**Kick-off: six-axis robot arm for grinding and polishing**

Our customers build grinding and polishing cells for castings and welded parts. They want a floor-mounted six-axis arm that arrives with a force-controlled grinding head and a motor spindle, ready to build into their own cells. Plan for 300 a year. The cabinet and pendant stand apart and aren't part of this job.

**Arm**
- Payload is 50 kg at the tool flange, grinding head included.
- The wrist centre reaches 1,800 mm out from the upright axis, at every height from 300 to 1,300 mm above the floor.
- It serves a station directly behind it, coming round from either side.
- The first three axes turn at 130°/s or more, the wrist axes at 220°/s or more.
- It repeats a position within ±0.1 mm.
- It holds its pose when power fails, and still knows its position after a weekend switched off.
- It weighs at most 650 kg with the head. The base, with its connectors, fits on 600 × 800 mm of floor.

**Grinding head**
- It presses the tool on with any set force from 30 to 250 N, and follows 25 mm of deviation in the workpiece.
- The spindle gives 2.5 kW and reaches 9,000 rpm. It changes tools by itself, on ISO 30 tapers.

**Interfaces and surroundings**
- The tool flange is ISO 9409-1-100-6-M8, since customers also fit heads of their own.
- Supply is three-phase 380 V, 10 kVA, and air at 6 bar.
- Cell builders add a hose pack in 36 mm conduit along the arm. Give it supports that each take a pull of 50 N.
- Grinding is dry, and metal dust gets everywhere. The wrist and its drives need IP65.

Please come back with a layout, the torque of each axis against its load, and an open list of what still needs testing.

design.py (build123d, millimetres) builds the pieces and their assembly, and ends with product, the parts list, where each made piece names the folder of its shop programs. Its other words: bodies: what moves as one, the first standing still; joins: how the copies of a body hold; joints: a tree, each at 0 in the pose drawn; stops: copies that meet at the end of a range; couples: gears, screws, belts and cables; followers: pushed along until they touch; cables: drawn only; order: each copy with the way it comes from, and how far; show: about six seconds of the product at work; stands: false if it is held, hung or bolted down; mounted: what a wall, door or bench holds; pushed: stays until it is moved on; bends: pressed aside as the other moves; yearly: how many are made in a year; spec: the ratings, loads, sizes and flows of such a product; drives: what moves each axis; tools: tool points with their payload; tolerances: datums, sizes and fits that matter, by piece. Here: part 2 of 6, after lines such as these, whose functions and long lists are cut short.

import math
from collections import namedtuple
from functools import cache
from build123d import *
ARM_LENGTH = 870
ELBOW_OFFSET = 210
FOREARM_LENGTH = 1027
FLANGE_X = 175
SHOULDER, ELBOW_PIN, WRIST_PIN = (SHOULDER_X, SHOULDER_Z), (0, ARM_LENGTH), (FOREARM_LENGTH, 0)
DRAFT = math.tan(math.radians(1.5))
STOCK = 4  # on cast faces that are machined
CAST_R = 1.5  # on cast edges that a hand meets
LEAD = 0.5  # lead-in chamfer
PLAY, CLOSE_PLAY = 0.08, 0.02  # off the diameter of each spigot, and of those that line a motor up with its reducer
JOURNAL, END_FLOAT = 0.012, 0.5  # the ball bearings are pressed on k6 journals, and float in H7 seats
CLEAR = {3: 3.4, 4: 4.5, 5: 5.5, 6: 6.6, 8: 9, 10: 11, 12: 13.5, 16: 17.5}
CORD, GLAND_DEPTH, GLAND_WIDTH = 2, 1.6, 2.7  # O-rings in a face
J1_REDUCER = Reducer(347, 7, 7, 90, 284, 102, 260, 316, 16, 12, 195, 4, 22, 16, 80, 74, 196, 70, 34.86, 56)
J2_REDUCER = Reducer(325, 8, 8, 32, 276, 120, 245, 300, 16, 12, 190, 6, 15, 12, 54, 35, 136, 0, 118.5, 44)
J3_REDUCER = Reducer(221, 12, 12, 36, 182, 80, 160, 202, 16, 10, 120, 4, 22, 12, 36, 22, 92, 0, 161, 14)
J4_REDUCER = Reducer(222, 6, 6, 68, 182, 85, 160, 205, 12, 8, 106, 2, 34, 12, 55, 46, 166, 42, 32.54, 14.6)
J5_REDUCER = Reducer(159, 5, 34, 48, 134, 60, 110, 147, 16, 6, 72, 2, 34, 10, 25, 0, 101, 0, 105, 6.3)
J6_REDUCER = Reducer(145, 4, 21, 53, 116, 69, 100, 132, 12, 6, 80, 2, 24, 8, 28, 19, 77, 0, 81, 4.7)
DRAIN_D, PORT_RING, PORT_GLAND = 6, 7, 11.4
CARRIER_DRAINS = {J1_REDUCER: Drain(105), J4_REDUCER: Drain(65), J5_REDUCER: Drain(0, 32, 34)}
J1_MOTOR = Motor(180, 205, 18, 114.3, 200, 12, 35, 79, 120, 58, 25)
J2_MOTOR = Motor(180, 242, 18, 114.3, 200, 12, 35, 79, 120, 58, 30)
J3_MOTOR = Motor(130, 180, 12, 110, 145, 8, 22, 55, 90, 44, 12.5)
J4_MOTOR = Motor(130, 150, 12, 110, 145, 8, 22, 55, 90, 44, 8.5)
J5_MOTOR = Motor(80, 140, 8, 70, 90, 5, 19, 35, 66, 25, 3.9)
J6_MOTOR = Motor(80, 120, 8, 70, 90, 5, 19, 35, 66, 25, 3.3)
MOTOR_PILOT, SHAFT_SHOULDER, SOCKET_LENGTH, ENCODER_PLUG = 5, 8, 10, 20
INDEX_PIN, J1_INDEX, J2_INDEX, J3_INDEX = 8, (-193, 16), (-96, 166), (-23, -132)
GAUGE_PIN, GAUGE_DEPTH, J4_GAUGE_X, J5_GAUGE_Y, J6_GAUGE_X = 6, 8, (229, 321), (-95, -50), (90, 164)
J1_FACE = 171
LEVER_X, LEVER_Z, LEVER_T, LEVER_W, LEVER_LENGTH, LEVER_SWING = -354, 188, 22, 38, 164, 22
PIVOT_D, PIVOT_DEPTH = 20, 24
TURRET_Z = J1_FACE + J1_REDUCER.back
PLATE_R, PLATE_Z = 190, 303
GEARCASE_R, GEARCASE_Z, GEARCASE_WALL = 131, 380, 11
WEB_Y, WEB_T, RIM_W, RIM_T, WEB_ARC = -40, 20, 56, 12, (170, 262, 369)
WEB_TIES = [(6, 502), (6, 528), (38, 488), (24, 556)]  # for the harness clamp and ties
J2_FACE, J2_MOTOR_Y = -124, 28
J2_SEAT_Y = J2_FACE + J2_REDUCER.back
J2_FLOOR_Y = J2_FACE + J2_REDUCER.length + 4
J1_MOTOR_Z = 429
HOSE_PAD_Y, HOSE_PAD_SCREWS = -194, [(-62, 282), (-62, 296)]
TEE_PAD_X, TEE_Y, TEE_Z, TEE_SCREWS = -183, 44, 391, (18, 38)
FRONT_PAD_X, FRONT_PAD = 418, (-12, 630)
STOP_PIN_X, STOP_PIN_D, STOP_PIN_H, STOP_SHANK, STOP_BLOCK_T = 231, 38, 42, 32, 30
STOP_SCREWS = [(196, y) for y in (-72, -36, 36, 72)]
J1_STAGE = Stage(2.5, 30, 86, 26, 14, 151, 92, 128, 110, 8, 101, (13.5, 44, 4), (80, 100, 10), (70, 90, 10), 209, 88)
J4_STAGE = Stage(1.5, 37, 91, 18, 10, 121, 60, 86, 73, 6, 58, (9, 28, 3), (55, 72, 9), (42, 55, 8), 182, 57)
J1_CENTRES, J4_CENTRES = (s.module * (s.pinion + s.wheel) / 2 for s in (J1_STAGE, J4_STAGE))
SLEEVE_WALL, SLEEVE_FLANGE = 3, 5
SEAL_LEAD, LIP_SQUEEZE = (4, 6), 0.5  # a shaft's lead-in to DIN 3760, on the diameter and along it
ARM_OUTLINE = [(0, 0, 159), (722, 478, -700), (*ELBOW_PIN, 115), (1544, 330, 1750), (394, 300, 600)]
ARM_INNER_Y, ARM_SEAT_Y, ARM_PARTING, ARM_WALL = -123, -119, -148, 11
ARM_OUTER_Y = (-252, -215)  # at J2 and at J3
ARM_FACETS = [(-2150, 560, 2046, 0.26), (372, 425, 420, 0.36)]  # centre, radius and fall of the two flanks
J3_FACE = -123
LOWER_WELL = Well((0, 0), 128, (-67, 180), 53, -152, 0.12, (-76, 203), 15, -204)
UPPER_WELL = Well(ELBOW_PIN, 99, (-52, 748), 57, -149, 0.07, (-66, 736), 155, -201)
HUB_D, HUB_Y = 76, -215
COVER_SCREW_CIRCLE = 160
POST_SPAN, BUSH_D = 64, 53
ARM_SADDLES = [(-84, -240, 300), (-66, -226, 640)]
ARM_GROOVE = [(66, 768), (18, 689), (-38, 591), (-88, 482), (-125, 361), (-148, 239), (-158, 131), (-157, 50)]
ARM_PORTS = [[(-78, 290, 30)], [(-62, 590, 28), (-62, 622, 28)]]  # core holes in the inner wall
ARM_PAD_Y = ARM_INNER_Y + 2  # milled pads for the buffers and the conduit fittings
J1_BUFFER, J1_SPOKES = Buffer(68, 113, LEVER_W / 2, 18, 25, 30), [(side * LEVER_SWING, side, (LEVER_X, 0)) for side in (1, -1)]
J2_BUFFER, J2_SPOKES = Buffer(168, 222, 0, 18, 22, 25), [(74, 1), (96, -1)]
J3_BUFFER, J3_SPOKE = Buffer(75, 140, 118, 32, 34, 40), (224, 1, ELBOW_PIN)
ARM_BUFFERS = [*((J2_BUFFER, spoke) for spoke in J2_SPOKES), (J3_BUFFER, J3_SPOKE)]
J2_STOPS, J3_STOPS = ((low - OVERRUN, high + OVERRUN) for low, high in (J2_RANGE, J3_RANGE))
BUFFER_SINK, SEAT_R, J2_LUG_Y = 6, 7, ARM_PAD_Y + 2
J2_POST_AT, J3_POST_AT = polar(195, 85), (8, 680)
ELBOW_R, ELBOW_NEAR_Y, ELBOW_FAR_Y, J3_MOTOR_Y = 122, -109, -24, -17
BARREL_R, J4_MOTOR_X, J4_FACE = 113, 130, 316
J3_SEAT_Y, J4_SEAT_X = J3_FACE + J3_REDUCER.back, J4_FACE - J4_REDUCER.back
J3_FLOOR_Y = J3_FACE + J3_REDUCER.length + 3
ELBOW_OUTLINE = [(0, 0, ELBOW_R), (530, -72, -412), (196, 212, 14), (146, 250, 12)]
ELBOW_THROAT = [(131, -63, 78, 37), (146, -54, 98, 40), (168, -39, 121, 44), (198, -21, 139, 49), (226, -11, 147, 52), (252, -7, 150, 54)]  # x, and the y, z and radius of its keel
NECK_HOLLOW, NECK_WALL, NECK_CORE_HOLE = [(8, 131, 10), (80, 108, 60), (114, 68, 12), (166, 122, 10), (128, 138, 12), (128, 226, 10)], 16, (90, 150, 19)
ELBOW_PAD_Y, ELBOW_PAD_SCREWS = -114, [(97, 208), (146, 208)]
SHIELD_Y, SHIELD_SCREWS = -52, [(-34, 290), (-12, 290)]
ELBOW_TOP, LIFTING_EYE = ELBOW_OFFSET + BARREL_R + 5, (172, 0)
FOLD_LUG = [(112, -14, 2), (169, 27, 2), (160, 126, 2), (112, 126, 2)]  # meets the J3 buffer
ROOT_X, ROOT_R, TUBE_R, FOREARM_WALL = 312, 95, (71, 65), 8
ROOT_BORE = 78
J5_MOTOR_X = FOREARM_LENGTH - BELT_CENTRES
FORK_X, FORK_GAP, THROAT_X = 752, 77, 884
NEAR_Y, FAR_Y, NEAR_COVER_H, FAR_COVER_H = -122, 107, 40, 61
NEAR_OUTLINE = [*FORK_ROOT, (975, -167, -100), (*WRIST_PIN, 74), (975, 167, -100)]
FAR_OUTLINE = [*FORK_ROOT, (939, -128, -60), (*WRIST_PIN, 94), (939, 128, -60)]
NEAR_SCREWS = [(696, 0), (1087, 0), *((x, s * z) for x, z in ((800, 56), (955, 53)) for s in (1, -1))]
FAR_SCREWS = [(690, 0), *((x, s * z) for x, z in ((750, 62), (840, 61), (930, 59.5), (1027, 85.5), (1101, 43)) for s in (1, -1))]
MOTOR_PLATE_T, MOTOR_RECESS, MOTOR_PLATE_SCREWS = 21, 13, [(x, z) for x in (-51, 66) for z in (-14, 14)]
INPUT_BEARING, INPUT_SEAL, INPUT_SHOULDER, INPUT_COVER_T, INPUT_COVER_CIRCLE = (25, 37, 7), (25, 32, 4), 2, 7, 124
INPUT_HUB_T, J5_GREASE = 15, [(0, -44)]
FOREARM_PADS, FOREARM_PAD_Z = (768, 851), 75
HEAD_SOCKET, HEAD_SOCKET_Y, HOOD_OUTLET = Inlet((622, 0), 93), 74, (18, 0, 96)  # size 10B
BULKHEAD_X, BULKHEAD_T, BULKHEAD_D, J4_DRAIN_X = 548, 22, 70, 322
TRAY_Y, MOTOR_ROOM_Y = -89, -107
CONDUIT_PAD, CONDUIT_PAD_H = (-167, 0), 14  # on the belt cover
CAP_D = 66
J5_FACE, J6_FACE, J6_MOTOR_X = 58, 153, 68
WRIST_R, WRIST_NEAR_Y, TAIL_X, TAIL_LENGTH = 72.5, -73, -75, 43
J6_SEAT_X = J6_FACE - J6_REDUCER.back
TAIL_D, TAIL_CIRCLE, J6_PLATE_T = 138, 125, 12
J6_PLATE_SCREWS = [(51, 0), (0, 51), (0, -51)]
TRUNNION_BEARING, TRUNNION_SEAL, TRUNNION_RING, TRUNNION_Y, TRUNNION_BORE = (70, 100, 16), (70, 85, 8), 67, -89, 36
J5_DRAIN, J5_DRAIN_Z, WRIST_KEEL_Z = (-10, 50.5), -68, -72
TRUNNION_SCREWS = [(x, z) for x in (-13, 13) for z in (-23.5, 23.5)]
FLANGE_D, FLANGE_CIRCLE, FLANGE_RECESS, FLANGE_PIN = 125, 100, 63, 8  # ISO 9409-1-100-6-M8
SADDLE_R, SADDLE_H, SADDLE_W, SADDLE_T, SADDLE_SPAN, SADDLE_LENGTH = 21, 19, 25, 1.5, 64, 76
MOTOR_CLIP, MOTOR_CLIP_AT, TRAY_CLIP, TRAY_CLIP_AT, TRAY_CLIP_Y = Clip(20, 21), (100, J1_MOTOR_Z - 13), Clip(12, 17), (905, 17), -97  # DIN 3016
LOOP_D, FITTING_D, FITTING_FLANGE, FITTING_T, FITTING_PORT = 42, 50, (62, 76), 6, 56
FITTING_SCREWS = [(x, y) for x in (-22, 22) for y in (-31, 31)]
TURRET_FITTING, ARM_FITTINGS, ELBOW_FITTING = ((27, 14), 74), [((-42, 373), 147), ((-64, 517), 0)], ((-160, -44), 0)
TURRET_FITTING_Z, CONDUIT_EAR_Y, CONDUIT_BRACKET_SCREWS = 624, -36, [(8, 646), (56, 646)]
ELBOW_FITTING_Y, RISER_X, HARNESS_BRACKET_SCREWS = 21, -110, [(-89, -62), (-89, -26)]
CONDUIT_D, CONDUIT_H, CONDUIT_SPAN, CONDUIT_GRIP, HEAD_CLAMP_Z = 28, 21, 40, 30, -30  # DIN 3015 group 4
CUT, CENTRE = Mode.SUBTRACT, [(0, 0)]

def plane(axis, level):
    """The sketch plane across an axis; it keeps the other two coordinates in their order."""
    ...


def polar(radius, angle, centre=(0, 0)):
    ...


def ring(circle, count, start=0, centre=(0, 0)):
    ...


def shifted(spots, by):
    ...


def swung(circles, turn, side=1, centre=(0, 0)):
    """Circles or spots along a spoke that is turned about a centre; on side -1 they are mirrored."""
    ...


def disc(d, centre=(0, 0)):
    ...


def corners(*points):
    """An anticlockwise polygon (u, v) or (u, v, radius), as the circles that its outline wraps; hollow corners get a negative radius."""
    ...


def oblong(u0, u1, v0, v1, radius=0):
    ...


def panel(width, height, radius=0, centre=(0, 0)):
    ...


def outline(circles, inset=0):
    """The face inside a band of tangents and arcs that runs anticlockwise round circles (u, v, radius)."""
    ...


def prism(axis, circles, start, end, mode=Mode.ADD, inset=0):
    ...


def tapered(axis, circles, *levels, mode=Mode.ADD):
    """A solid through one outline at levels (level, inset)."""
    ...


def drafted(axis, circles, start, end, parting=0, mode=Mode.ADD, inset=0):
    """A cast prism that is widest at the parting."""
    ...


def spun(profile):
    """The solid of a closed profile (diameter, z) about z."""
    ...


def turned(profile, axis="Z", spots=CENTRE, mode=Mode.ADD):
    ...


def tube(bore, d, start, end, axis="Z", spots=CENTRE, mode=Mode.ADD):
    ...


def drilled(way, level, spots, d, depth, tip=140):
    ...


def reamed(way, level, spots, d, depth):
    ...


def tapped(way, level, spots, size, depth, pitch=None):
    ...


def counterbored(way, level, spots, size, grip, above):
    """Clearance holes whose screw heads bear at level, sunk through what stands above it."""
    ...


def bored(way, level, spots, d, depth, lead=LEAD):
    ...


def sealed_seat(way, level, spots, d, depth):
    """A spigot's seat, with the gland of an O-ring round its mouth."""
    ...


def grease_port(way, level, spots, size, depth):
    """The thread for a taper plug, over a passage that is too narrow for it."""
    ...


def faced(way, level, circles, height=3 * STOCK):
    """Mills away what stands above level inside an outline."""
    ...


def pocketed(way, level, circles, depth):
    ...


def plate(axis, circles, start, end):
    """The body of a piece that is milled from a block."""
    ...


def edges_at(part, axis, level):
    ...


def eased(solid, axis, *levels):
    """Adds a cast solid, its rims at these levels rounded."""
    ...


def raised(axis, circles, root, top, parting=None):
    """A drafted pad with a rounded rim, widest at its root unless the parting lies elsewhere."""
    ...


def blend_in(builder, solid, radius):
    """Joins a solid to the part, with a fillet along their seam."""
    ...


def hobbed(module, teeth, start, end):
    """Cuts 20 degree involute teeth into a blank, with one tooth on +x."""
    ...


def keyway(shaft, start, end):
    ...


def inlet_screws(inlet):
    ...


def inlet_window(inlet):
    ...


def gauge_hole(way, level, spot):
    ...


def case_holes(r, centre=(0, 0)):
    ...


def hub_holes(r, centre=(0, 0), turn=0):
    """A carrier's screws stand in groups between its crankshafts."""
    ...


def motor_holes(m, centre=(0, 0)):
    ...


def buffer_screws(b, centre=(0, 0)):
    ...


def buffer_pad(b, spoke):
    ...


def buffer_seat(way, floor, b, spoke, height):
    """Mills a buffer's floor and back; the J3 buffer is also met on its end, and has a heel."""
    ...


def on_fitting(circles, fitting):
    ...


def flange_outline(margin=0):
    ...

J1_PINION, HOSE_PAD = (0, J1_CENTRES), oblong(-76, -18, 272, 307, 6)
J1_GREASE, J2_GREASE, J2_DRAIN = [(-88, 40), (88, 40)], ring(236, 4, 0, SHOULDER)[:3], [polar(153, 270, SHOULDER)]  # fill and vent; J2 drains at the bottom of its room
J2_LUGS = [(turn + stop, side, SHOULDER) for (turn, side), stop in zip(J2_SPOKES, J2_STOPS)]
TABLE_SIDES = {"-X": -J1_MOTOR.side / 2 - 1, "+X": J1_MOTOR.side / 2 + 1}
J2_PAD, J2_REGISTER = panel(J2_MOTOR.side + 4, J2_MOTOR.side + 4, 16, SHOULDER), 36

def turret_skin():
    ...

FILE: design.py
@cache
def turret_cores():
    """The rooms of the J1 gears and of the J2 reducer"""
    room, seat = 2 * (GEARCASE_R - GEARCASE_WALL), J1_REDUCER.spigot - 2 * STOCK
    with BuildPart() as gears:
        turned([(0, TURRET_Z - 12), (seat, TURRET_Z - 12), (seat, TURRET_Z + 10), (room, TURRET_Z + 22), (room, 362), (room - 12, 368), (146, 369), (134, 353), (66, 353), (66, 390), (0, 390)])
        tube(0, 92, 312, J1_MOTOR_Z + STOCK, spots=[J1_PINION])
    with BuildPart() as shoulder:
        seat, floor, throat = J2_REDUCER.spigot - 2 * STOCK, J2_FLOOR_Y, round(J2_MOTOR.spigot) - 2 * STOCK
        relief = [(seat, J2_SEAT_Y + J2_REGISTER - 1), (seat + 40, J2_SEAT_Y + J2_REGISTER + 2), (seat + 50, J2_SEAT_Y + J2_REGISTER + 8), (seat + 50, floor - 6), (seat + 38, floor)]
        turned([(0, J2_SEAT_Y - STOCK), (seat, J2_SEAT_Y - STOCK), *relief, (throat, floor), (throat, J2_MOTOR_Y + STOCK), (0, J2_MOTOR_Y + STOCK)], "Y", [SHOULDER])
    return gears.part, shoulder.part


def make_turret():
    bearing_z = J1_FACE + J1_REDUCER.quill_end
    with BuildPart() as turret:
        add(turret_skin())
        add(turret_cores(), mode=CUT)
        # seats of the J1 reducer, the centre gear's bearing and the sleeve's seal
        faced("-Z", TURRET_Z, panel(500, 500))
        sealed_seat("-Z", TURRET_Z, CENTRE, J1_REDUCER.spigot, 14)
        tapped("-Z", TURRET_Z, case_holes(J1_REDUCER) + STOP_SCREWS, 12, 24)
        bored("-Z", 353, CENTRE, J1_STAGE.bearing[1], bearing_z + END_FLOAT - 353)
        bored("-Z", bearing_z + END_FLOAT, CENTRE, J1_STAGE.seal[1], J1_STAGE.seal[2] + 1 - END_FLOAT)
        bored("-Z", bearing_z + 11, CENTRE, J1_REDUCER.hollow + 4, 8, 0)
        faced("+Z", J1_MOTOR_Z, panel(J1_MOTOR.side + 6, J1_MOTOR.side + 6, 0, J1_PINION))
        sealed_seat("+Z", J1_MOTOR_Z, [J1_PINION], J1_MOTOR.spigot, MOTOR_PILOT + 1)
        tapped("+Z", J1_MOTOR_Z, motor_holes(J1_MOTOR, J1_PINION), 12, 29)
        # seats of the J2 reducer and motor, bored and ground in line from one side
        bored("-Y", J2_SEAT_Y - STOCK, [SHOULDER], J2_REDUCER.rim + 4, STOCK, 0)
        sealed_seat("-Y", J2_SEAT_Y, [SHOULDER], J2_REDUCER.spigot, J2_REGISTER)
        bored("-Y", J2_FLOOR_Y, [SHOULDER], J2_MOTOR.spigot, J2_MOTOR_Y - J2_FLOOR_Y - 1, 0)
        tapped("-Y", J2_SEAT_Y, case_holes(J2_REDUCER, SHOULDER), 12, 27)
        faced("+Y", J2_MOTOR_Y, J2_PAD)
        bored("+Y", J2_MOTOR_Y, [SHOULDER], J2_MOTOR.spigot + 2 * GLAND_WIDTH, GLAND_DEPTH, 0)
        tapped("+Y", J2_MOTOR_Y, motor_holes(J2_MOTOR, SHOULDER), 12, 20)
        for ports in (J2_GREASE, J2_DRAIN):
            grease_port("+Y", J2_MOTOR_Y - 5, ports, 10, 28)
        grease_port("+Z", GEARCASE_Z + 4, J1_GREASE, 10, 19)
        for spoke in J2_LUGS:
            pocketed("-Y", J2_LUG_Y, swung(oblong(J2_BUFFER.start - 12, J2_BUFFER.end + 12, 0, J2_BUFFER.thickness, SEAT_R), *spoke), J2_BUFFER.height)
        tapped("+Y", CONDUIT_EAR_Y, CONDUIT_BRACKET_SCREWS, 6, 13)
        for way, level in TABLE_SIDES.items():
            tapped(way, level, [MOTOR_CLIP_AT], 6, 12)
        tapped("-X", TEE_PAD_X, [(TEE_Y - y, TEE_Z) for y in TEE_SCREWS], 6, 13)
        drilled("+Y", WEB_Y + WEB_T / 2, WEB_TIES, CLEAR[6], WEB_T + 1)
        tapped("-Y", HOSE_PAD_Y, HOSE_PAD_SCREWS, 6, 13)
        tapped("+X", FRONT_PAD_X, ring(45, 4, 45, FRONT_PAD), 5, 10)
        reamed("+X", FRONT_PAD_X, [FRONT_PAD], 6, 10)
        reamed("-Z", TURRET_Z, [J1_INDEX], INDEX_PIN, PLATE_Z - TURRET_Z)
        reamed("-Y", J2_SEAT_Y + 3, shifted([J2_INDEX], SHOULDER), INDEX_PIN, WEB_Y - J2_SEAT_Y - 3)
    return turret.part


# ================================================================ lower arm
ARM_TILT = math.degrees(math.atan2(ARM_OUTER_Y[1] - ARM_OUTER_Y[0], ARM_LENGTH))
ARM_CROWN = Location(Plane.XZ.offset(-ARM_OUTER_Y[0])) * Rot(-ARM_TILT, 0, 0)
J2_POST = corners(*(spot for spoke in J2_SPOKES for spot in swung([(s, J2_BUFFER.thickness - 2.5, 2) for s in (J2_BUFFER.start - 1.5, J2_BUFFER.end + 1.5)], *spoke)))
J3_POST = swung(corners((80, 147.5, 2), (137.5, 147.5, 4), (137.5, 124, 2), (164, 124, 4), (164, 175, 6), (110, 175, 6)), *J3_SPOKE)
ARM_POSTS = [(J2_POST, ARM_PAD_Y + J2_BUFFER.height, disc(120, J2_POST_AT)), (J3_POST, ARM_PAD_Y + J3_BUFFER.height, disc(116, J3_POST_AT))]  # outline, top, and the doubled wall under it


@cache
def arm_body(wall=0):
    """The bowed beam with its two sloping flanks; with a wall, the room inside it."""
    with BuildPart() as beam:
        drafted("Y", ARM_OUTLINE, -270, ARM_INNER_Y - wall, ARM_PARTING, inset=wall)
        if not wall:
            fillet(edges_at(beam, "Y", ARM_INNER_Y), CAST_R)
        split(bisect_by=Plane(ARM_CROWN).offset(-wall), keep=Keep.BOTTOM)
        for x, z, radius, fall in ARM_FACETS:
            flank = spun([(2 * radius + 40, 20 * fall), (2 * radius - 300, 20 * fall), (2 * radius - 300, -150 * fall)])
            add(ARM_CROWN * Pos(x, z, -wall) * Rot(0, 0, 180 * (x < 0)) * flank, mode=CUT)
        # the inner edge is bevelled to pass the turret's gear case
        prism("Z", corners((-215, -147 - wall), (-140, ARM_INNER_Y + 1 - wall), (-215, ARM_INNER_Y + 1)), -200, 1000, CUT)
        if not wall:
            fillet([e for e in beam.edges().filter_by(GeomType.CIRCLE) if (e @ 0.5).Y < ARM_PARTING - 30], 20)
            sides = [f for f in beam.faces() if abs(f.normal_at().Y) < 0.1]
            rim = [e for f in sides for e in f.edges() if (e @ 0.5).Y < ARM_PARTING - 30 and abs((e % 0.5).Y) < 0.7]
            fillet(rim, 6)
    return beam.part


def well_outline(well):
    """A keyhole: the round well over a reducer, and its throat toward the arm's middle."""
    along = Vector(*well.throat) - Vector(*well.centre)
    across, blend = well.throat_radius + 31, 30
    waist = math.sqrt((well.radius + blend + 0.2) ** 2 - across**2)
    left, right = (Vector(*well.centre) + along.normalized() * waist + along.normalized().rotate(Axis.Z, turn) * across for turn in (90, -90))
    return [(*well.centre, well.radius), (right.X, right.Y, -blend), (*well.throat, well.throat_radius), (left.X, left.Y, -blend)]


def hose_window(well):
    return [(*polar(math.hypot(u, v), well.turn + math.degrees(math.atan2(v, u)), well.clamp), r) for u, v, r in panel(44, 46, 10, (0, 41))]


def posts(well):
    return ring(POST_SPAN, 2, well.turn, well.clamp)


def cover_screws(well):
    return ring(COVER_SCREW_CIRCLE, 3, 0, well.centre)


def tie_holes(well):
    return ring(28, 4, well.turn + 45, well.clamp)


def arm_groove():
    """The styling groove that sweeps from the elbow's front to the shoulder's back."""
    with BuildPart() as groove:
        with BuildSketch(plane("Y", -260)):
            with BuildLine():
                Spline(*ARM_GROOVE)
            trace(line_width=6)
        extrude(amount=-70)
        add(arm_body(2.5), mode=CUT)
    return groove.part


@cache
def arm_skin():
    with BuildPart() as skin:
        add(arm_body())
        add(arm_groove(), mode=CUT)
        for x, y, z in ARM_SADDLES:
            drafted("Y", panel(SADDLE_LENGTH + 4, SADDLE_W + 4, 4, (x, z)), y - 3, y + 6, y + 6)
        for well, seat in ((LOWER_WELL, 274), (UPPER_WELL, 212)):
            tapered("Y", well_outline(well), (well.floor, 0), (well.floor - 110, -110 * well.flare), mode=CUT)
            drafted("Y", disc(seat, well.centre), ARM_INNER_Y - 1, ARM_SEAT_Y + STOCK, ARM_PARTING)
            for post in posts(well):
                drafted("Y", disc(17, post), well.post, well.floor + 1, well.floor + 1)
        drafted("Y", disc(HUB_D + 3), HUB_Y, LOWER_WELL.floor + 1, ARM_PARTING)
        fillet(edges_at(skin, "Y", HUB_Y), 3)
        drafted("Y", corners(*((*polar(r, a, ELBOW_PIN), 3) for r, a in ((108, 27), (142, 29), (142, 43), (108, 45)))), ARM_PARTING - 2, ARM_INNER_Y - 2, ARM_PARTING)  # lug on the upper boss's rim
        for post, top, _ in ARM_POSTS:
            drafted("Y", post, ARM_INNER_Y - 1, top + 3, ARM_INNER_Y - 1)
        for pad in (*(buffer_pad(b, spoke) for b, spoke in ARM_BUFFERS), *(on_fitting(flange_outline(2), fitting) for fitting in ARM_FITTINGS)):
            drafted("Y", pad, ARM_INNER_Y - 1, ARM_PAD_Y + 3, ARM_INNER_Y - 1)
    return skin.part


@cache
def arm_core():
    """The hollow between the wells, with its windows and ports"""
    with BuildPart() as core:
        add(arm_body(ARM_WALL))
        prism("Y", oblong(-250, 150, 130, 735), -300, -100, Mode.INTERSECT)
        for well in (LOWER_WELL, UPPER_WELL):
            tapered("Y", well_outline(well), (well.floor + 30, 30 * well.flare - ARM_WALL), (well.floor - 110, -110 * well.flare - ARM_WALL), mode=CUT)
        for well in (LOWER_WELL, UPPER_WELL):
            prism("Y", hose_window(well), well.floor - 56, well.floor)
        for *_, doubled in ARM_POSTS:
            prism("Y", doubled, ARM_INNER_Y - 2 * ARM_WALL, ARM_INNER_Y, CUT)
        for spot, _ in ARM_FITTINGS:
            prism("Y", disc(FITTING_PORT, spot), ARM_INNER_Y - ARM_WALL - 5, ARM_PAD_Y + 3)
        for port in ARM_PORTS:
            prism("Y", port, ARM_INNER_Y - ARM_WALL - 5, ARM_INNER_Y)
    return core.part


def make_lower_arm():
    with BuildPart() as arm:
        add(arm_skin())
        add(arm_core(), mode=CUT)
        for well, r, face in ((LOWER_WELL, J2_REDUCER, J2_FACE), (UPPER_WELL, J3_REDUCER, J3_FACE)):
            faced("+Y", ARM_SEAT_Y, disc(280, well.centre))
            bored("+Y", ARM_SEAT_Y, [well.centre], r.carrier, ARM_SEAT_Y - face)
            counterbored("-Y", face - 13, hub_holes(r, well.centre), r.hub_screw, 13, face - 13 - well.floor)
            tapped("-Y", well.floor, cover_screws(well), 4, 11)
            tapped("-Y", well.post, posts(well), 6, 12)
            drilled("-Y", well.floor, tie_holes(well), CLEAR[6], ARM_INNER_Y - well.floor + 1)
        for _, top, around in ARM_POSTS:
            faced("+Y", top, around, 5 * STOCK)
        for b, spoke in ARM_BUFFERS:
            buffer_seat("+Y", ARM_PAD_Y, b, spoke, b.height)
        for fitting in ARM_FITTINGS:
            faced("+Y", ARM_PAD_Y, on_fitting(flange_outline(3), fitting))
            tapped("+Y", ARM_PAD_Y, on_fitting(FITTING_SCREWS, fitting), 5, 15)
        reamed("+Y", ARM_INNER_Y, [J2_INDEX, *shifted([J3_INDEX], ELBOW_PIN)], INDEX_PIN, 12)
        for x, y, z in ARM_SADDLES:
            faced("-Y", y, panel(SADDLE_LENGTH + 5, SADDLE_W + 5, 0, (x, z)))
            tapped("-Y", y, ring(SADDLE_SPAN, 2, 0, (x, z)), 5, 20)
    return arm.part


# ================================================================ elbow
J4_AXIS, J4_PINION = (0, ELBOW_OFFSET), (J4_CENTRES, ELBOW_OFFSET)
J4_GREASE, J3_EAR_Y = shifted([(-8, -62), (-12, 56)], J4_AXIS), (-82, -56)
ELBOW_PAD = oblong(86, 158, 198, 218, 6)
J3_GREASE, J3_PAD, J3_REGISTER = ring(156, 4)[:3], panel(J3_MOTOR.side + 4, J3_MOTOR.side + 4, 12), 28


def elbow_barrel():
    """The J4 barrel, with the throat that flows from it down to the J3 boss."""
    with BuildPart() as barrel:
        loft([plane("X", x) * outline([(*J4_AXIS, BARREL_R), keel]) for x, *keel in ELBOW_THROAT])
        fillet(edges_at(barrel, "X", ELBOW_THROAT[0][0]), 6)
    return barrel.part


@cache
def elbow_skin():
    with BuildPart() as skin:
        drafted("Y", ELBOW_OUTLINE, ELBOW_NEAR_Y, ELBOW_FAR_Y)
        fillet(edges_at(skin, "Y", ELBOW_NEAR_Y) + edges_at(skin, "Y", ELBOW_FAR_Y), 5)
        add(elbow_barrel())
        drafted("Y", corners(*FOLD_LUG), ELBOW_NEAR_Y + 1, ELBOW_NEAR_Y + 28, ELBOW_NEAR_Y + 28)
        # motor pads and the pinion's lobe
        drafted("Y", J3_PAD, ELBOW_FAR_Y - 1, J3_MOTOR_Y + STOCK, ELBOW_FAR_Y - 1)
        flange_x, lobe_x = J4_MOTOR_X + 24, 214
        eased(prism("X", shifted([(40, -82, 14), (148, -52, 16), (148, 52, 16), (40, 82, 14)], J4_AXIS), J4_MOTOR_X - STOCK, flange_x, Mode.PRIVATE), "X", flange_x)
        eased(prism("X", shifted([(30, 0, 78), (J4_CENTRES, 0, 47)], J4_AXIS), flange_x, lobe_x, Mode.PRIVATE), "X", lobe_x)
        prism("X", oblong(-46, 0, 277, 303, 6), J4_MOTOR_X - STOCK, J4_MOTOR_X + 8)
        # pads for the J3 index, the hose bracket, the lifting eye and the J4 index
        drafted("Y", corners(*((*polar(r, a), 2) for r, a in ((116, -76), (130, -75), (130, -64), (116, -63)))), -62, ELBOW_FAR_Y - 6, ELBOW_FAR_Y)
        drafted("Y", [(*J3_INDEX, 10), (-18, -103, 16)], *J3_EAR_Y, ELBOW_FAR_Y)
        raised("Y", ELBOW_PAD, ELBOW_NEAR_Y + 16, ELBOW_PAD_Y)
        for pad in (disc(40, LIFTING_EYE), panel(40, 30, 6, (J4_GAUGE_X[0], 0))):
            tapered("Z", pad, (ELBOW_TOP - 10, 0), (ELBOW_TOP, 4))
    return skin.part


@cache
def elbow_cores():
    """The rooms of the J3 reducer and of the J4 gears, and the hollow of the neck between them, a closed box with a core hole"""
    seat, floor, throat = J3_REDUCER.spigot - 2 * STOCK, J3_FLOOR_Y, J3_MOTOR.spigot - 2 * STOCK
    relief = [(seat, J3_SEAT_Y + J3_REGISTER - 1), (seat + 30, J3_SEAT_Y + J3_REGISTER + 1), (seat + 40, J3_SEAT_Y + J3_REGISTER + 6), (seat + 40, floor - 5), (seat + 30, floor)]
    with BuildPart() as boss:
        turned([(0, ELBOW_NEAR_Y), (J3_REDUCER.rim - 6, ELBOW_NEAR_Y), (J3_REDUCER.rim - 6, J3_SEAT_Y - STOCK), (seat, J3_SEAT_Y - STOCK), *relief, (throat, floor), (throat, J3_MOTOR_Y + STOCK), (0, J3_MOTOR_Y + STOCK)], "Y")
    with BuildPart() as gears:
        seat = J4_REDUCER.spigot - 2 * STOCK
        turned([(0, J4_MOTOR_X), (38, J4_MOTOR_X), (38, 160), (92, 160), (104, 152), (146, 152), (158, 160), (158, 224), (seat, 232), (seat, J4_SEAT_X + 8), (0, J4_SEAT_X + 8)], "X", [J4_AXIS])
        tube(0, 74, J4_MOTOR_X - STOCK, 204, "X", [J4_PINION])
    with BuildPart() as neck:
        prism("Y", corners(*NECK_HOLLOW), ELBOW_NEAR_Y + NECK_WALL, ELBOW_FAR_Y - NECK_WALL)
        fillet(edges_at(neck, "Y", ELBOW_NEAR_Y + NECK_WALL) + edges_at(neck, "Y", ELBOW_FAR_Y - NECK_WALL), 8)
        prism("Y", [NECK_CORE_HOLE], ELBOW_FAR_Y - NECK_WALL, ELBOW_FAR_Y)
    return boss.part, gears.part, neck.part

def make_elbow():
    bearing_x = J4_FACE - J4_REDUCER.quill_end
    with BuildPart() as elbow:
        add(elbow_skin())
        add(elbow_cores(), mode=CUT)
        # seats of the J3 reducer and motor, bored in line from one side
        bored("-Y", ELBOW_NEAR_Y, CENTRE, J3_REDUCER.rim + 2, J3_SEAT_Y - ELBOW_NEAR_Y, 0)
        sealed_seat("-Y", J3_SEAT_Y, CENTRE, J3_REDUCER.spigot, J3_REGISTER)
        bored("-Y", J3_FLOOR_Y, CENTRE, J3_MOTOR.spigot, J3_MOTOR_Y - J3_FLOOR_Y - 1, 0)
        tapped("-Y", J3_SEAT_Y, case_holes(J3_REDUCER), 10, 20)
        faced("+Y", J3_MOTOR_Y, J3_PAD)
        bored("+Y", J3_MOTOR_Y, CENTRE, J3_MOTOR.spigot + 2 * GLAND_WIDTH, GLAND_DEPTH, 0)
        tapped("+Y", J3_MOTOR_Y, motor_holes(J3_MOTOR), 8, 16)
        grease_port("+Y", ELBOW_FAR_Y, J3_GREASE, 10, 20)
        tapped("+Y", ELBOW_FAR_Y, HARNESS_BRACKET_SCREWS, 6, 11)
        reamed("-Y", J3_EAR_Y[0], [J3_INDEX], INDEX_PIN, J3_EAR_Y[1] - J3_EAR_Y[0] + 1)
        # flats on the fold lug and on the neck's back, which meet the J3 buffer's end and side
        b = J3_BUFFER
        for stop, flat in zip(J3_STOPS, (oblong(b.start, b.start + 18, b.face - 12, b.face + b.thickness + 12, SEAT_R), oblong(b.start - 12, b.end + 32, b.face, b.face + 18, SEAT_R))):
            pocketed("-Y", ELBOW_NEAR_Y, swung(flat, J3_SPOKE[0] - stop), ARM_PAD_Y + b.height + 2 - ELBOW_NEAR_Y)
        # seats of the J4 reducer, bearing, seal and motor
        faced("+X", J4_SEAT_X, disc(2 * BARREL_R + 20, J4_AXIS))
        sealed_seat("+X", J4_SEAT_X, [J4_AXIS], J4_REDUCER.spigot, J4_REDUCER.length - J4_REDUCER.back + 2)
        tapped("+X", J4_SEAT_X, case_holes(J4_REDUCER, J4_AXIS), 8, 20)
        bored("+X", 160, [J4_AXIS], J4_STAGE.bearing[1], 160 - bearing_x + END_FLOAT)
        bored("+X", bearing_x - END_FLOAT, [J4_AXIS], J4_STAGE.seal[1], J4_STAGE.seal[2] + 1 - END_FLOAT)
        bored("+X", bearing_x - 9, [J4_AXIS], J4_REDUCER.hollow + 4, 10, 0)
        faced("-X", J4_MOTOR_X, oblong(24, 170, 110, 310), STOCK)
        faced("-X", J4_MOTOR_X, oblong(-48, 2, 275, 305), STOCK)
        sealed_seat("-X", J4_MOTOR_X, [J4_PINION], J4_MOTOR.spigot, MOTOR_PILOT + 1)
        tapped("-X", J4_MOTOR_X, motor_holes(J4_MOTOR, J4_PINION), 8, 16)
        tapped("-X", J4_MOTOR_X, SHIELD_SCREWS, 6, 13)
        grease_port("-X", ELBOW_THROAT[0][0], J4_GREASE, 10, 25)
        tapped("+Z", ELBOW_TOP, [LIFTING_EYE], 12, 22)
        gauge_hole("+Z", ELBOW_TOP, (J4_GAUGE_X[0], 0))
        tapped("-Y", ELBOW_PAD_Y, ELBOW_PAD_SCREWS, 6, 13)
    return elbow.part


# ================================================================ forearm and its covers
J5_WINDOW = oblong(J5_MOTOR_X - 44, J5_MOTOR_X + 58, -44, 44, 8)
SOCKET_PAD = panel(HEAD_SOCKET.length + 5, 48, 6, HEAD_SOCKET.centre)


def forearm_tube():
    """The tube with its flared root, scalloped between four ribs."""
    with BuildPart() as stem:
        with BuildSketch(Plane.XZ):
            add(outline(corners((ROOT_X - 6, 0), (FORK_X + 20, 0), (FORK_X + 20, TUBE_R[1]), (372, TUBE_R[0], 150), (329, ROOT_R, 5), (ROOT_X - 3, ROOT_R))))
        revolve(axis=Axis.X)
        for turn in range(0, 360, 90):
            sections = []
            for x, floor in ((330, 90), (336, 79), (348, 73), (375, 71), (405, 74)):
                band = [(*polar(floor + 12, turn + 20), 12), (*polar(135, turn + 20), 16), (*polar(135, turn + 70), 16), (*polar(floor + 12, turn + 70), 12), (0, 0, 0.2 - floor)]
                sections.append(plane("X", x) * outline(band))
            loft(sections, mode=CUT)
    return stem.part


@cache
def forearm_skin():
    with BuildPart() as skin:
        drafted("Y", NEAR_OUTLINE, NEAR_Y - STOCK, 0)
        drafted("Y", FAR_OUTLINE, 0, FAR_Y + STOCK)
        blend_in(skin, forearm_tube(), 12)
        for x in FOREARM_PADS:
            tapered("Z", [(x, -22, 19), (x, 22, 19)], (66, 0), (FOREARM_PAD_Z + 1, 4))
        prism("X", corners((-50, FOREARM_PAD_Z - 1), (0, FOREARM_PAD_Z + 0.3), (50, FOREARM_PAD_Z - 1), (0, FOREARM_PAD_Z + 20)), FORK_X - 10, THROAT_X, CUT)
        drafted("Y", SOCKET_PAD, 58, HEAD_SOCKET_Y + 3, 58)
    return skin.part


@cache
def fork_gap():
    with BuildPart() as gap:
        prism("Z", oblong(THROAT_X, 1160, -FORK_GAP, FORK_GAP, 14), -100, 100)
    return gap.part


@cache
def forearm_core():
    """The tube's bore with its bulkhead, the J5 motor's room, and the cable tray with the bosses of bearing and clip"""
    with BuildPart() as core:
        turned([(0, ROOT_X - 8), (ROOT_BORE, ROOT_X - 8), (ROOT_BORE, 356), (2 * (TUBE_R[0] - FOREARM_WALL), 376), (2 * (TUBE_R[1] - FOREARM_WALL), FORK_X), (0, FORK_X)], "X")
        tube(BULKHEAD_D, 2 * TUBE_R[0], BULKHEAD_X, BULKHEAD_X + BULKHEAD_T, "X", mode=CUT)
        drafted("Y", [(FORK_X, 0, 61), (THROAT_X - 26, -46, 14), (THROAT_X - 26, 46, 14)], MOTOR_ROOM_Y, FAR_Y - 15)
        for x in FOREARM_PADS:  # the pads are hollow, and keep the wall even
            tapered("Z", [(x, -22, 14), (x, 22, 14)], (57, 0), (FOREARM_PAD_Z - 9, 5))
        prism("Y", [(FORK_X, 0, 47), (*WRIST_PIN, 44)], NEAR_Y - STOCK, TRAY_Y)
        prism("Y", J5_WINDOW, 0, FAR_Y + STOCK)
        drafted("Y", disc(TRUNNION_BEARING[1] + 18, WRIST_PIN), MOTOR_ROOM_Y, TRAY_Y + 1, TRAY_Y + 1, CUT)
        drafted("Y", [(*TRAY_CLIP_AT, 10), (TRAY_CLIP_AT[0], 0, 10)], TRAY_CLIP_Y, TRAY_Y + 1, TRAY_Y + 1, CUT)
        tube(0, TRUNNION_BEARING[1] - 3 * STOCK - 2, MOTOR_ROOM_Y - 1, TRUNNION_Y - 3, "Y", [WRIST_PIN])
        tube(0, TRUNNION_SEAL[0] - STOCK, TRUNNION_Y - 4, -FORK_GAP + 1, "Y", [WRIST_PIN])
        tube(0, J5_REDUCER.spigot - 2 * STOCK, FORK_GAP - 1, FAR_Y + STOCK, "Y", [WRIST_PIN])
    return core.part


def make_forearm():
    seat_y = J5_FACE + J5_REDUCER.front
    with BuildPart() as forearm:
        add(forearm_skin())
        add([forearm_core(), fork_gap()], mode=CUT)
        # all seats and threads
        faced("-X", ROOT_X, disc(2 * ROOT_R + 4))
        bored("-X", ROOT_X, CENTRE, J4_REDUCER.carrier, J4_FACE - ROOT_X)
        tapped("-X", J4_FACE, hub_holes(J4_REDUCER), 12, 30)
        drilled("-X", J4_FACE, [(CARRIER_DRAINS[J4_REDUCER].radius, 0)], DRAIN_D, J4_DRAIN_X - J4_FACE)
        grease_port("+Y", ROOT_R, [(J4_DRAIN_X, 0)], 8, ROOT_R - CARRIER_DRAINS[J4_REDUCER].radius + DRAIN_D / 2 + 1)
        gauge_hole("+Z", ROOT_R, (J4_GAUGE_X[1], 0))
        gauge_hole("-Z", -72, (FOREARM_LENGTH, J5_GAUGE_Y[0]))
        faced("-Y", NEAR_Y, NEAR_OUTLINE)
        bored("-Y", NEAR_Y, [WRIST_PIN], TRUNNION_BEARING[1], TRUNNION_Y + END_FLOAT - NEAR_Y)
        bored("-Y", TRUNNION_Y + END_FLOAT, [WRIST_PIN], TRUNNION_SEAL[1], TRUNNION_SEAL[2] + 1 - END_FLOAT)
        bored("-Y", TRUNNION_Y + TRUNNION_SEAL[2] + 1, [WRIST_PIN], TRUNNION_SEAL[0] + 2, 4, 0)
        tapped("-Y", TRAY_CLIP_Y, [TRAY_CLIP_AT], 6, 12)
        tapped("-Y", NEAR_Y, NEAR_SCREWS, 5, 10)
        faced("+Y", FAR_Y, FAR_OUTLINE)
        bored("+Y", FAR_Y, [WRIST_PIN], J5_REDUCER.rim + 1, FAR_Y - seat_y)
        sealed_seat("+Y", seat_y, [WRIST_PIN], J5_REDUCER.spigot, seat_y - FORK_GAP + 1)
        tapped("+Y", seat_y, case_holes(J5_REDUCER, WRIST_PIN), 6, 17)
        tapped("+Y", FAR_Y, FAR_SCREWS, 4, 10)
        tapped("+Y", FAR_Y, shifted(MOTOR_PLATE_SCREWS, (J5_MOTOR_X, 0)), 5, 17)
        faced("+Y", HEAD_SOCKET_Y, SOCKET_PAD)
        pocketed("+Y", HEAD_SOCKET_Y, inlet_window(HEAD_SOCKET), 20)
        tapped("+Y", HEAD_SOCKET_Y, inlet_screws(HEAD_SOCKET), 4, 10)
    return forearm.part


def pillow(circles, start, end, radius, inset=0):
    """A drafted prism along y whose far edge is rounded."""
    with BuildPart() as body:
        tapered("Y", circles, (start, inset), (end, inset + abs(end - start) * DRAFT))
        fillet(edges_at(body, "Y", end), radius)
    return body.part


def about_wrist(spots):
    return shifted(spots, (-FOREARM_LENGTH, 0))


@cache
def cable_cover_skin():
    return pillow(about_wrist(NEAR_OUTLINE), 3, -NEAR_COVER_H, 20, -NEAR_Y * DRAFT)


@cache
def cable_cover_core():
    with BuildPart() as room:
        add(pillow(about_wrist(NEAR_OUTLINE), 3, 5 - NEAR_COVER_H, 15, 5 - NEAR_Y * DRAFT))
        for spot in about_wrist(NEAR_SCREWS):
            tapered("Y", disc(16, spot), (3, 0), (-NEAR_COVER_H, -1.2), mode=CUT)
    return room.part


def make_cable_cover():
    with BuildPart() as cover:
        add(cable_cover_skin())
        add(cable_cover_core(), mode=CUT)
        faced("+Y", 0, about_wrist(NEAR_OUTLINE))
        bored("-Y", -NEAR_COVER_H, CENTRE, CAP_D - 8, 6)
        counterbored("-Y", -20, about_wrist(NEAR_SCREWS), 5, 20, 21)
    return cover.part


HOOD, HOOD_D, HOOD_H = about_wrist([(FORK_X, 0, 56), (850, 0, 54), (*WRIST_PIN, 42), (850, 0, 54)]), 156, 34
CONDUIT_BOSSES = ring(CONDUIT_SPAN, 2, 90, CONDUIT_PAD)


@cache
def belt_cover_skin():
    """Hood over the belt and the back of the J5 reducer"""
    with BuildPart() as cover:
        drafted("Y", about_wrist(FAR_OUTLINE), -3, 6, -3, inset=FAR_Y * DRAFT)
        add([pillow(HOOD, 0, FAR_COVER_H, 10), pillow(disc(HOOD_D), 0, HOOD_H, 7)])
        for spot in CONDUIT_BOSSES:
            drafted("Y", disc(15, spot), FAR_COVER_H - 1, FAR_COVER_H + CONDUIT_PAD_H + 2, FAR_COVER_H - 1)
    return cover.part


@cache
def belt_cover_core():
    with BuildPart() as room:
        add([pillow(HOOD, -3, FAR_COVER_H - 4, 5, 5.5), pillow(disc(HOOD_D), -3, HOOD_H - 4, 3, 4)])
    return room.part


def make_belt_cover():
    with BuildPart() as cover:
        add(belt_cover_skin())
        add(belt_cover_core(), mode=CUT)
        faced("-Y", 0, about_wrist(FAR_OUTLINE))
        counterbored("+Y", 5, about_wrist(FAR_SCREWS), 4, 5, 1)
        faced("+Y", FAR_COVER_H + CONDUIT_PAD_H, panel(20, CONDUIT_SPAN + 20, 0, CONDUIT_PAD))
        tapped("+Y", FAR_COVER_H + CONDUIT_PAD_H, CONDUIT_BOSSES, 6, 12)
    return cover.part


# ================================================================ wrist
@cache
def wrist_skin():
    with BuildPart() as skin:
        with BuildSketch(Plane.XZ):
            add(outline(corners((TAIL_X - 6, 0), (J6_SEAT_X + 6, 0), (J6_SEAT_X + 6, WRIST_R), (86, WRIST_R, 60), (48, TAIL_D / 2, 90), (TAIL_X - 6, TAIL_D / 2))))
        revolve(axis=Axis.X)
        with BuildSketch(Plane.YZ):
            add(outline(corners((WRIST_NEAR_Y - 5, 0), (J5_FACE + 10, 0), (J5_FACE + 10, 73, 8), (WRIST_NEAR_Y - 5, 71, 14))))
        revolve(axis=Axis.Y)
        drafted("Z", oblong(TAIL_X - 4.5, J6_SEAT_X + 4.5, WRIST_NEAR_Y - 4.5, 90, 4), -80, 80, mode=Mode.INTERSECT)
    return skin.part


@cache
def wrist_core():
    """The J6 motor's room, with a channel for its plugs"""
    with BuildPart() as core:
        prism("X", corners((-43, -43, 10), (43, -43, 10), (43, 43, 10), (-43, 43, 10), (-43, 18, 3), (-56, 18, 5), (-56, -18, 5), (-43, -18, 3)), TAIL_X - 6, J6_MOTOR_X + 4)
        tube(0, J6_REDUCER.spigot - 2 * 3, J6_MOTOR_X + 3, J6_SEAT_X + 6, "X")
        tube(0, TRUNNION_BORE, WRIST_NEAR_Y - 6, -50, "Y")
    return core.part


def make_wrist():
    with BuildPart() as wrist:
        add(wrist_skin())
        add(wrist_core(), mode=CUT)
        # all seats and threads
        faced("+X", J6_SEAT_X, disc(150))
        sealed_seat("+X", J6_SEAT_X, CENTRE, J6_REDUCER.spigot, J6_SEAT_X - J6_MOTOR_X)
        tapped("+X", J6_SEAT_X, case_holes(J6_REDUCER), 6, 12)
        tapped("+X", J6_MOTOR_X, J6_PLATE_SCREWS, 5, 12)
        faced("-X", TAIL_X, disc(150))
        tapped("-X", TAIL_X, ring(TAIL_CIRCLE, 6, 30), 4, 10)
        bored("+Y", J5_FACE + 15, CENTRE, J5_REDUCER.spigot + 6, 12, 0)
        bored("+Y", J5_FACE + 3, CENTRE, J5_REDUCER.carrier, 3)
        tapped("+Y", J5_FACE, hub_holes(J5_REDUCER), 10, 18)
        drilled("+Y", J5_FACE, [(J5_DRAIN[0], 0)], DRAIN_D, J5_FACE - J5_DRAIN[1])
        drilled("-Z", WRIST_KEEL_Z - LEAD, [J5_DRAIN], 10, J5_DRAIN_Z - WRIST_KEEL_Z, tip=118)
        grease_port("-Z", J5_DRAIN_Z, [J5_DRAIN], 8, DRAIN_D / 2 + 1 - J5_DRAIN_Z)
        faced("-Y", WRIST_NEAR_Y, disc(146))
        bored("-Y", WRIST_NEAR_Y, CENTRE, TRUNNION_BEARING[0] + 0.5, 4)  # its bearing centres the trunnion before the screws are tightened
        tapped("-Y", WRIST_NEAR_Y + 4, TRUNNION_SCREWS, 6, 14)
        gauge_hole("-Z", WRIST_KEEL_Z, (0, J5_GAUGE_Y[1]))
        gauge_hole("-Z", -WRIST_R, (J6_GAUGE_X[0], 0))
    return wrist.part


def make_motor_cover():
    """Closes the wrist's tail over the J6 motor."""
    with BuildPart() as cover:
        turned([(0, TAIL_LENGTH - 3), (50, TAIL_LENGTH - 3), (98, 25), (114, 11), (114, 0), (TAIL_D, 0), (TAIL_D, 8), (103, 27), (52, TAIL_LENGTH), (0, TAIL_LENGTH)])
        counterbored("+Z", 8, ring(TAIL_CIRCLE, 6, 30), 4, 8, 14)
    return cover.part


def make_cap():
    with BuildPart() as cap:
        turned([(0, 1), (50, 1), (50, -5), (CAP_D - 9, -5), (CAP_D - 7.92, -4), (CAP_D - 7.92, 0), (CAP_D, 0), (CAP_D, 3), (CAP_D - 2, 4), (0, 4)])
    return cap.part


def trunnion_lands():
    """The lead-in, which also squeezes an O-ring into the wrist's corner, the shaft seal's track, and the bearing's journal."""
    d, start = TRUNNION_BEARING[0], WRIST_NEAR_Y + 4 - TRUNNION_Y
    return [(d - SEAL_LEAD[0], 0), (d - PLAY / 2, 3.5), (d - PLAY / 2, start - 2), (d + JOURNAL, start - 1), (d + JOURNAL, start + TRUNNION_BEARING[2])]


def make_trunnion():
    """Hollow journal of J5 in the near cheek"""
    d, collar = TRUNNION_BEARING[0], trunnion_lands()[-1][1]
    with BuildPart() as trunnion:
        turned([(TRUNNION_BORE + 2, 0), *trunnion_lands(), (d + 8, collar), (d + 8, collar + 4), (TRUNNION_BORE + 4, collar + 4), (TRUNNION_BORE, collar + 2), (TRUNNION_BORE, 1)])
        counterbored("+Z", 28, TRUNNION_SCREWS, 6, 28, collar + 4 - 28)
    return trunnion.part


def make_j5_motor_plate():
    """A bridge that slides on its screws; a spring balance hooked into its tail tensions the belt"""
    with BuildPart() as mount:
        plate("Z", corners((-60, -19, 6), (-38, -42, 8), (74, -42, 6), (74, 42, 6), (-38, 42, 8), (-60, 19, 6)), 0, MOTOR_PLATE_T)
        pocketed("-Z", 0, panel(J5_MOTOR.side + 3, 110, 11), MOTOR_RECESS)
        bored("-Z", MOTOR_RECESS, CENTRE, J5_MOTOR.spigot, MOTOR_PLATE_T - MOTOR_RECESS + 1)
        tapped("-Z", MOTOR_RECESS, motor_holes(J5_MOTOR), 5, MOTOR_PLATE_T - MOTOR_RECESS + 2)
        drilled("-Z", 0, [(-54, 0)], 5, MOTOR_PLATE_T + 1)
        for way, level in (("-Z", 0), ("+Z", MOTOR_PLATE_T)):
            for x, y in MOTOR_PLATE_SCREWS:
                pocketed(way, level, [(x - 4, y, 2.75), (x + 3, y, 2.75)], MOTOR_PLATE_T / 2 + 0.5)
    return mount.part


def make_j5_input_cover():
    """Shuts the J5 reducer's grease in over its carrier bolts, and bears the belt's pull"""
    seat, gland, (_, bearing, width), (shaft, seal, seal_width) = J5_REDUCER.spigot, J5_REDUCER.carrier + 2 + 2 * GLAND_WIDTH, INPUT_BEARING, INPUT_SEAL
    shoulder = INPUT_SHOULDER + width + END_FLOAT
    floor = shoulder + seal_width
    with BuildPart() as cover:
        face = [(seat + 1, -3), (seat, LEAD - 3), (seat, 0), (gland, 0), (gland, GLAND_DEPTH)]
        bores = [(bearing + 1, GLAND_DEPTH), (bearing, GLAND_DEPTH + LEAD), (bearing, shoulder), (seal + 1, shoulder), (seal, shoulder + LEAD), (seal, floor), (shaft + 1, floor), (shaft + 1, INPUT_HUB_T)]
        turned([*face, *bores, (INPUT_COVER_CIRCLE - 18, INPUT_HUB_T), (INPUT_COVER_CIRCLE - 14, INPUT_COVER_T), (seat + 4, INPUT_COVER_T), (seat + 6, INPUT_COVER_T - 1), (seat + 6, -3)])
        drilled("+Z", INPUT_COVER_T, ring(INPUT_COVER_CIRCLE, 6), CLEAR[4], INPUT_COVER_T + 1)
        grease_port("+Z", INPUT_HUB_T, J5_GREASE, 8, INPUT_HUB_T)
    return cover.part


def make_j6_motor_plate():
    """Carries the J6 motor in line with its reducer"""
    d, seat = J6_REDUCER.spigot - CLOSE_PLAY, J6_MOTOR.spigot
    with BuildPart() as mount:
        turned([(seat + 1, 0), (d - 1, 0), (d, LEAD), (d, J6_PLATE_T), (34, J6_PLATE_T), (34, MOTOR_PILOT + 1), (seat, MOTOR_PILOT + 1), (seat, LEAD)])
        counterbored("+Z", 6, J6_PLATE_SCREWS, 5, 6, J6_PLATE_T - 6)
        tapped("+Z", J6_PLATE_T, motor_holes(J6_MOTOR), 5, J6_PLATE_T + 2)
    return mount.part


FLANGE_SCREWS, FLANGE_DOWEL, FLANGE_T = ring(FLANGE_CIRCLE, 6), [polar(FLANGE_CIRCLE / 2, 90)], FLANGE_X - J6_FACE


def make_tool_flange():
    """ISO 9409-1-100-6-M8."""
    seat = J6_REDUCER.carrier
    with BuildPart() as flange:
        back = [(0, 0), (seat, 0), (seat, -2.5), (seat + 1, -3), (FLANGE_D - 2, -3), (FLANGE_D, -2)]
        turned(back + [(FLANGE_D, FLANGE_T - 1), (FLANGE_D - 2, FLANGE_T), (FLANGE_RECESS + 1, FLANGE_T), (FLANGE_RECESS, FLANGE_T - LEAD), (FLANGE_RECESS, FLANGE_T - 6), (0, FLANGE_T - 6)])
        counterbored("+Z", 10, hub_holes(J6_REDUCER, turn=90), 8, 10, FLANGE_T - 10)
        tapped("+Z", FLANGE_T, FLANGE_SCREWS, 8, 14)
        reamed("+Z", FLANGE_T, FLANGE_DOWEL, FLANGE_PIN, 9)
        gauge_hole("-Y", -FLANGE_D / 2, (0, J6_GAUGE_X[1] - J6_FACE))
    return flange.part


# ================================================================ spur stages and cable sleeves
def centre_gear(s):
    tip, recess = s.module * (s.wheel + 2), round(s.module * (s.wheel - 12))
    with BuildPart() as gear:
        turned([(s.pilot + 1, 0), (tip, 0), (tip, s.width), (recess, s.width), (recess - 8, s.web), (s.pilot, s.web), (s.pilot, LEAD)])
        hobbed(s.module, s.wheel, 0, s.width)
        drilled("+Z", s.web, ring(s.circle, 6), CLEAR[s.screw], s.web + 1)
    return gear.part


def washer_seat(m):
    return m.shaft_length - SHAFT_SHOULDER + 1


def pinion(s, m):
    tip, hub, recess, start = s.module * (s.pinion + 2), round(1.6 * m.shaft), s.washer[1] + 1, s.pinion_length - s.width - 4
    with BuildPart() as gear:
        turned([(m.shaft + 1, 0), (hub - 1, 0), (hub, LEAD), (hub, start - 1.5), (hub + 3, start), (tip, start), (tip, s.pinion_length - 1), (tip - 2, s.pinion_length), (recess, s.pinion_length), (recess, washer_seat(m)), (m.shaft, washer_seat(m)), (m.shaft, LEAD)])
        hobbed(s.module, s.pinion, start, s.pinion_length)
        keyway(m.shaft, 0, washer_seat(m))
    return gear.part


def sleeve_lands(s, r):
    """The track of the gear room's shaft seal, and its lead-in."""
    return [(r.hollow, 0), (r.hollow, s.sleeve - SEAL_LEAD[1]), (r.hollow - SEAL_LEAD[0], s.sleeve)]


def sleeve(s, r):
    bore, flange = r.hollow - 2 * SLEEVE_WALL, s.sleeve_circle + 11
    with BuildPart() as pipe:
        turned([(bore + 3, -SLEEVE_FLANGE), (flange, -SLEEVE_FLANGE), (flange, 0), *sleeve_lands(s, r), (bore, s.sleeve), (bore, 1.5 - SLEEVE_FLANGE)])
        drilled("-Z", -SLEEVE_FLANGE, ring(s.sleeve_circle, 4), CLEAR[5], SLEEVE_FLANGE + 1)
    return pipe.part


def make_j1_centre_gear():
    return centre_gear(J1_STAGE)


def make_j4_centre_gear():
    return centre_gear(J4_STAGE)


def make_j1_pinion():
    return pinion(J1_STAGE, J1_MOTOR)


def make_j4_pinion():
    return pinion(J4_STAGE, J4_MOTOR)


def make_j1_sleeve():
    return sleeve(J1_STAGE, J1_REDUCER)


def make_j4_sleeve():
    return sleeve(J4_STAGE, J4_REDUCER)


def make_sleeve_ring():
    """Guards the harness at the top of the J1 sleeve."""
    spigot, neck = J1_REDUCER.hollow - 2 * SLEEVE_WALL + 0.06, J1_REDUCER.hollow + 2
    with BuildPart() as guard:
        turned([(61, -8), (spigot - 1, -8), (spigot, -7), (spigot, 0), (neck, 0), (neck, 5), (82, 5), (82, 12), (79, 14), (66, 14), (60, 9), (60, -7)])
    return guard.part


# ================================================================ stops
def make_stop_block():
    with BuildPart() as block:
        plate("Z", corners((180, -96, 4), (226, -96, 4), (262, 0, 120), (226, 96, 4), (180, 96, 4)), -STOP_BLOCK_T, 0)
        counterbored("-Z", -17, STOP_SCREWS, 12, 17, STOP_BLOCK_T - 17)
        bored("-Z", -STOP_BLOCK_T, [(STOP_PIN_X, 0)], STOP_SHANK, STOP_BLOCK_T + 1)
    return block.part


def make_stop_pin():
    """Its shank is pressed through the whole block."""
    shank_d, top = STOP_SHANK + 0.05, STOP_BLOCK_T - 1
    with BuildPart() as pin:
        turned([(0, -STOP_PIN_H), (STOP_PIN_D - 3, -STOP_PIN_H), (STOP_PIN_D, 1.5 - STOP_PIN_H), (STOP_PIN_D, 0), (shank_d, 0), (shank_d, top - 1.5), (shank_d - 1, top), (0, top)])
    return pin.part


def make_stop_lever():
    """Swings aside, so that J1 passes 180 degrees either way before it stops; wherever it lies, the pin meets a flank and turns it."""
    half = LEVER_W / 2
    tip = corners((0, -half), (LEVER_LENGTH - half, -half, 4), (LEVER_LENGTH, 0, 2), (LEVER_LENGTH - half, half, 4), (0, half))[1:4]
    with BuildPart() as lever:
        plate("Z", [(0, 0, half), *tip], 0, LEVER_T)
        reamed("+Z", LEVER_T, CENTRE, PIVOT_D, LEVER_T + 1)
    return lever.part


def make_lever_pin():
    d, top = PIVOT_D - 0.06, LEVER_T + 0.3
    with BuildPart() as pin:
        turned([(CLEAR[8], -PIVOT_DEPTH), (d - 1, -PIVOT_DEPTH), (d, LEAD - PIVOT_DEPTH), (d, top), (30, top), (30, top + 3), (24, top + 6), (CLEAR[8], top + 6)])
    return pin.part


def buffer_block(b, heel=1):
    x, y = (b.end - b.start) / 2, b.thickness / 2
    with BuildPart() as block:
        plate("Z", corners((-x, -y, 1), (x, -y, heel), (x, y, heel), (-x, y, 1)), 0, b.height)
        counterbored("+Z", b.height - BUFFER_SINK, buffer_screws(b), 5, b.height - BUFFER_SINK, BUFFER_SINK)
    return block.part


def make_j1_buffer():
    return buffer_block(J1_BUFFER)


def make_j2_buffer():
    return buffer_block(J2_BUFFER)


def make_j3_buffer():
    return buffer_block(J3_BUFFER, SEAT_R + 1)
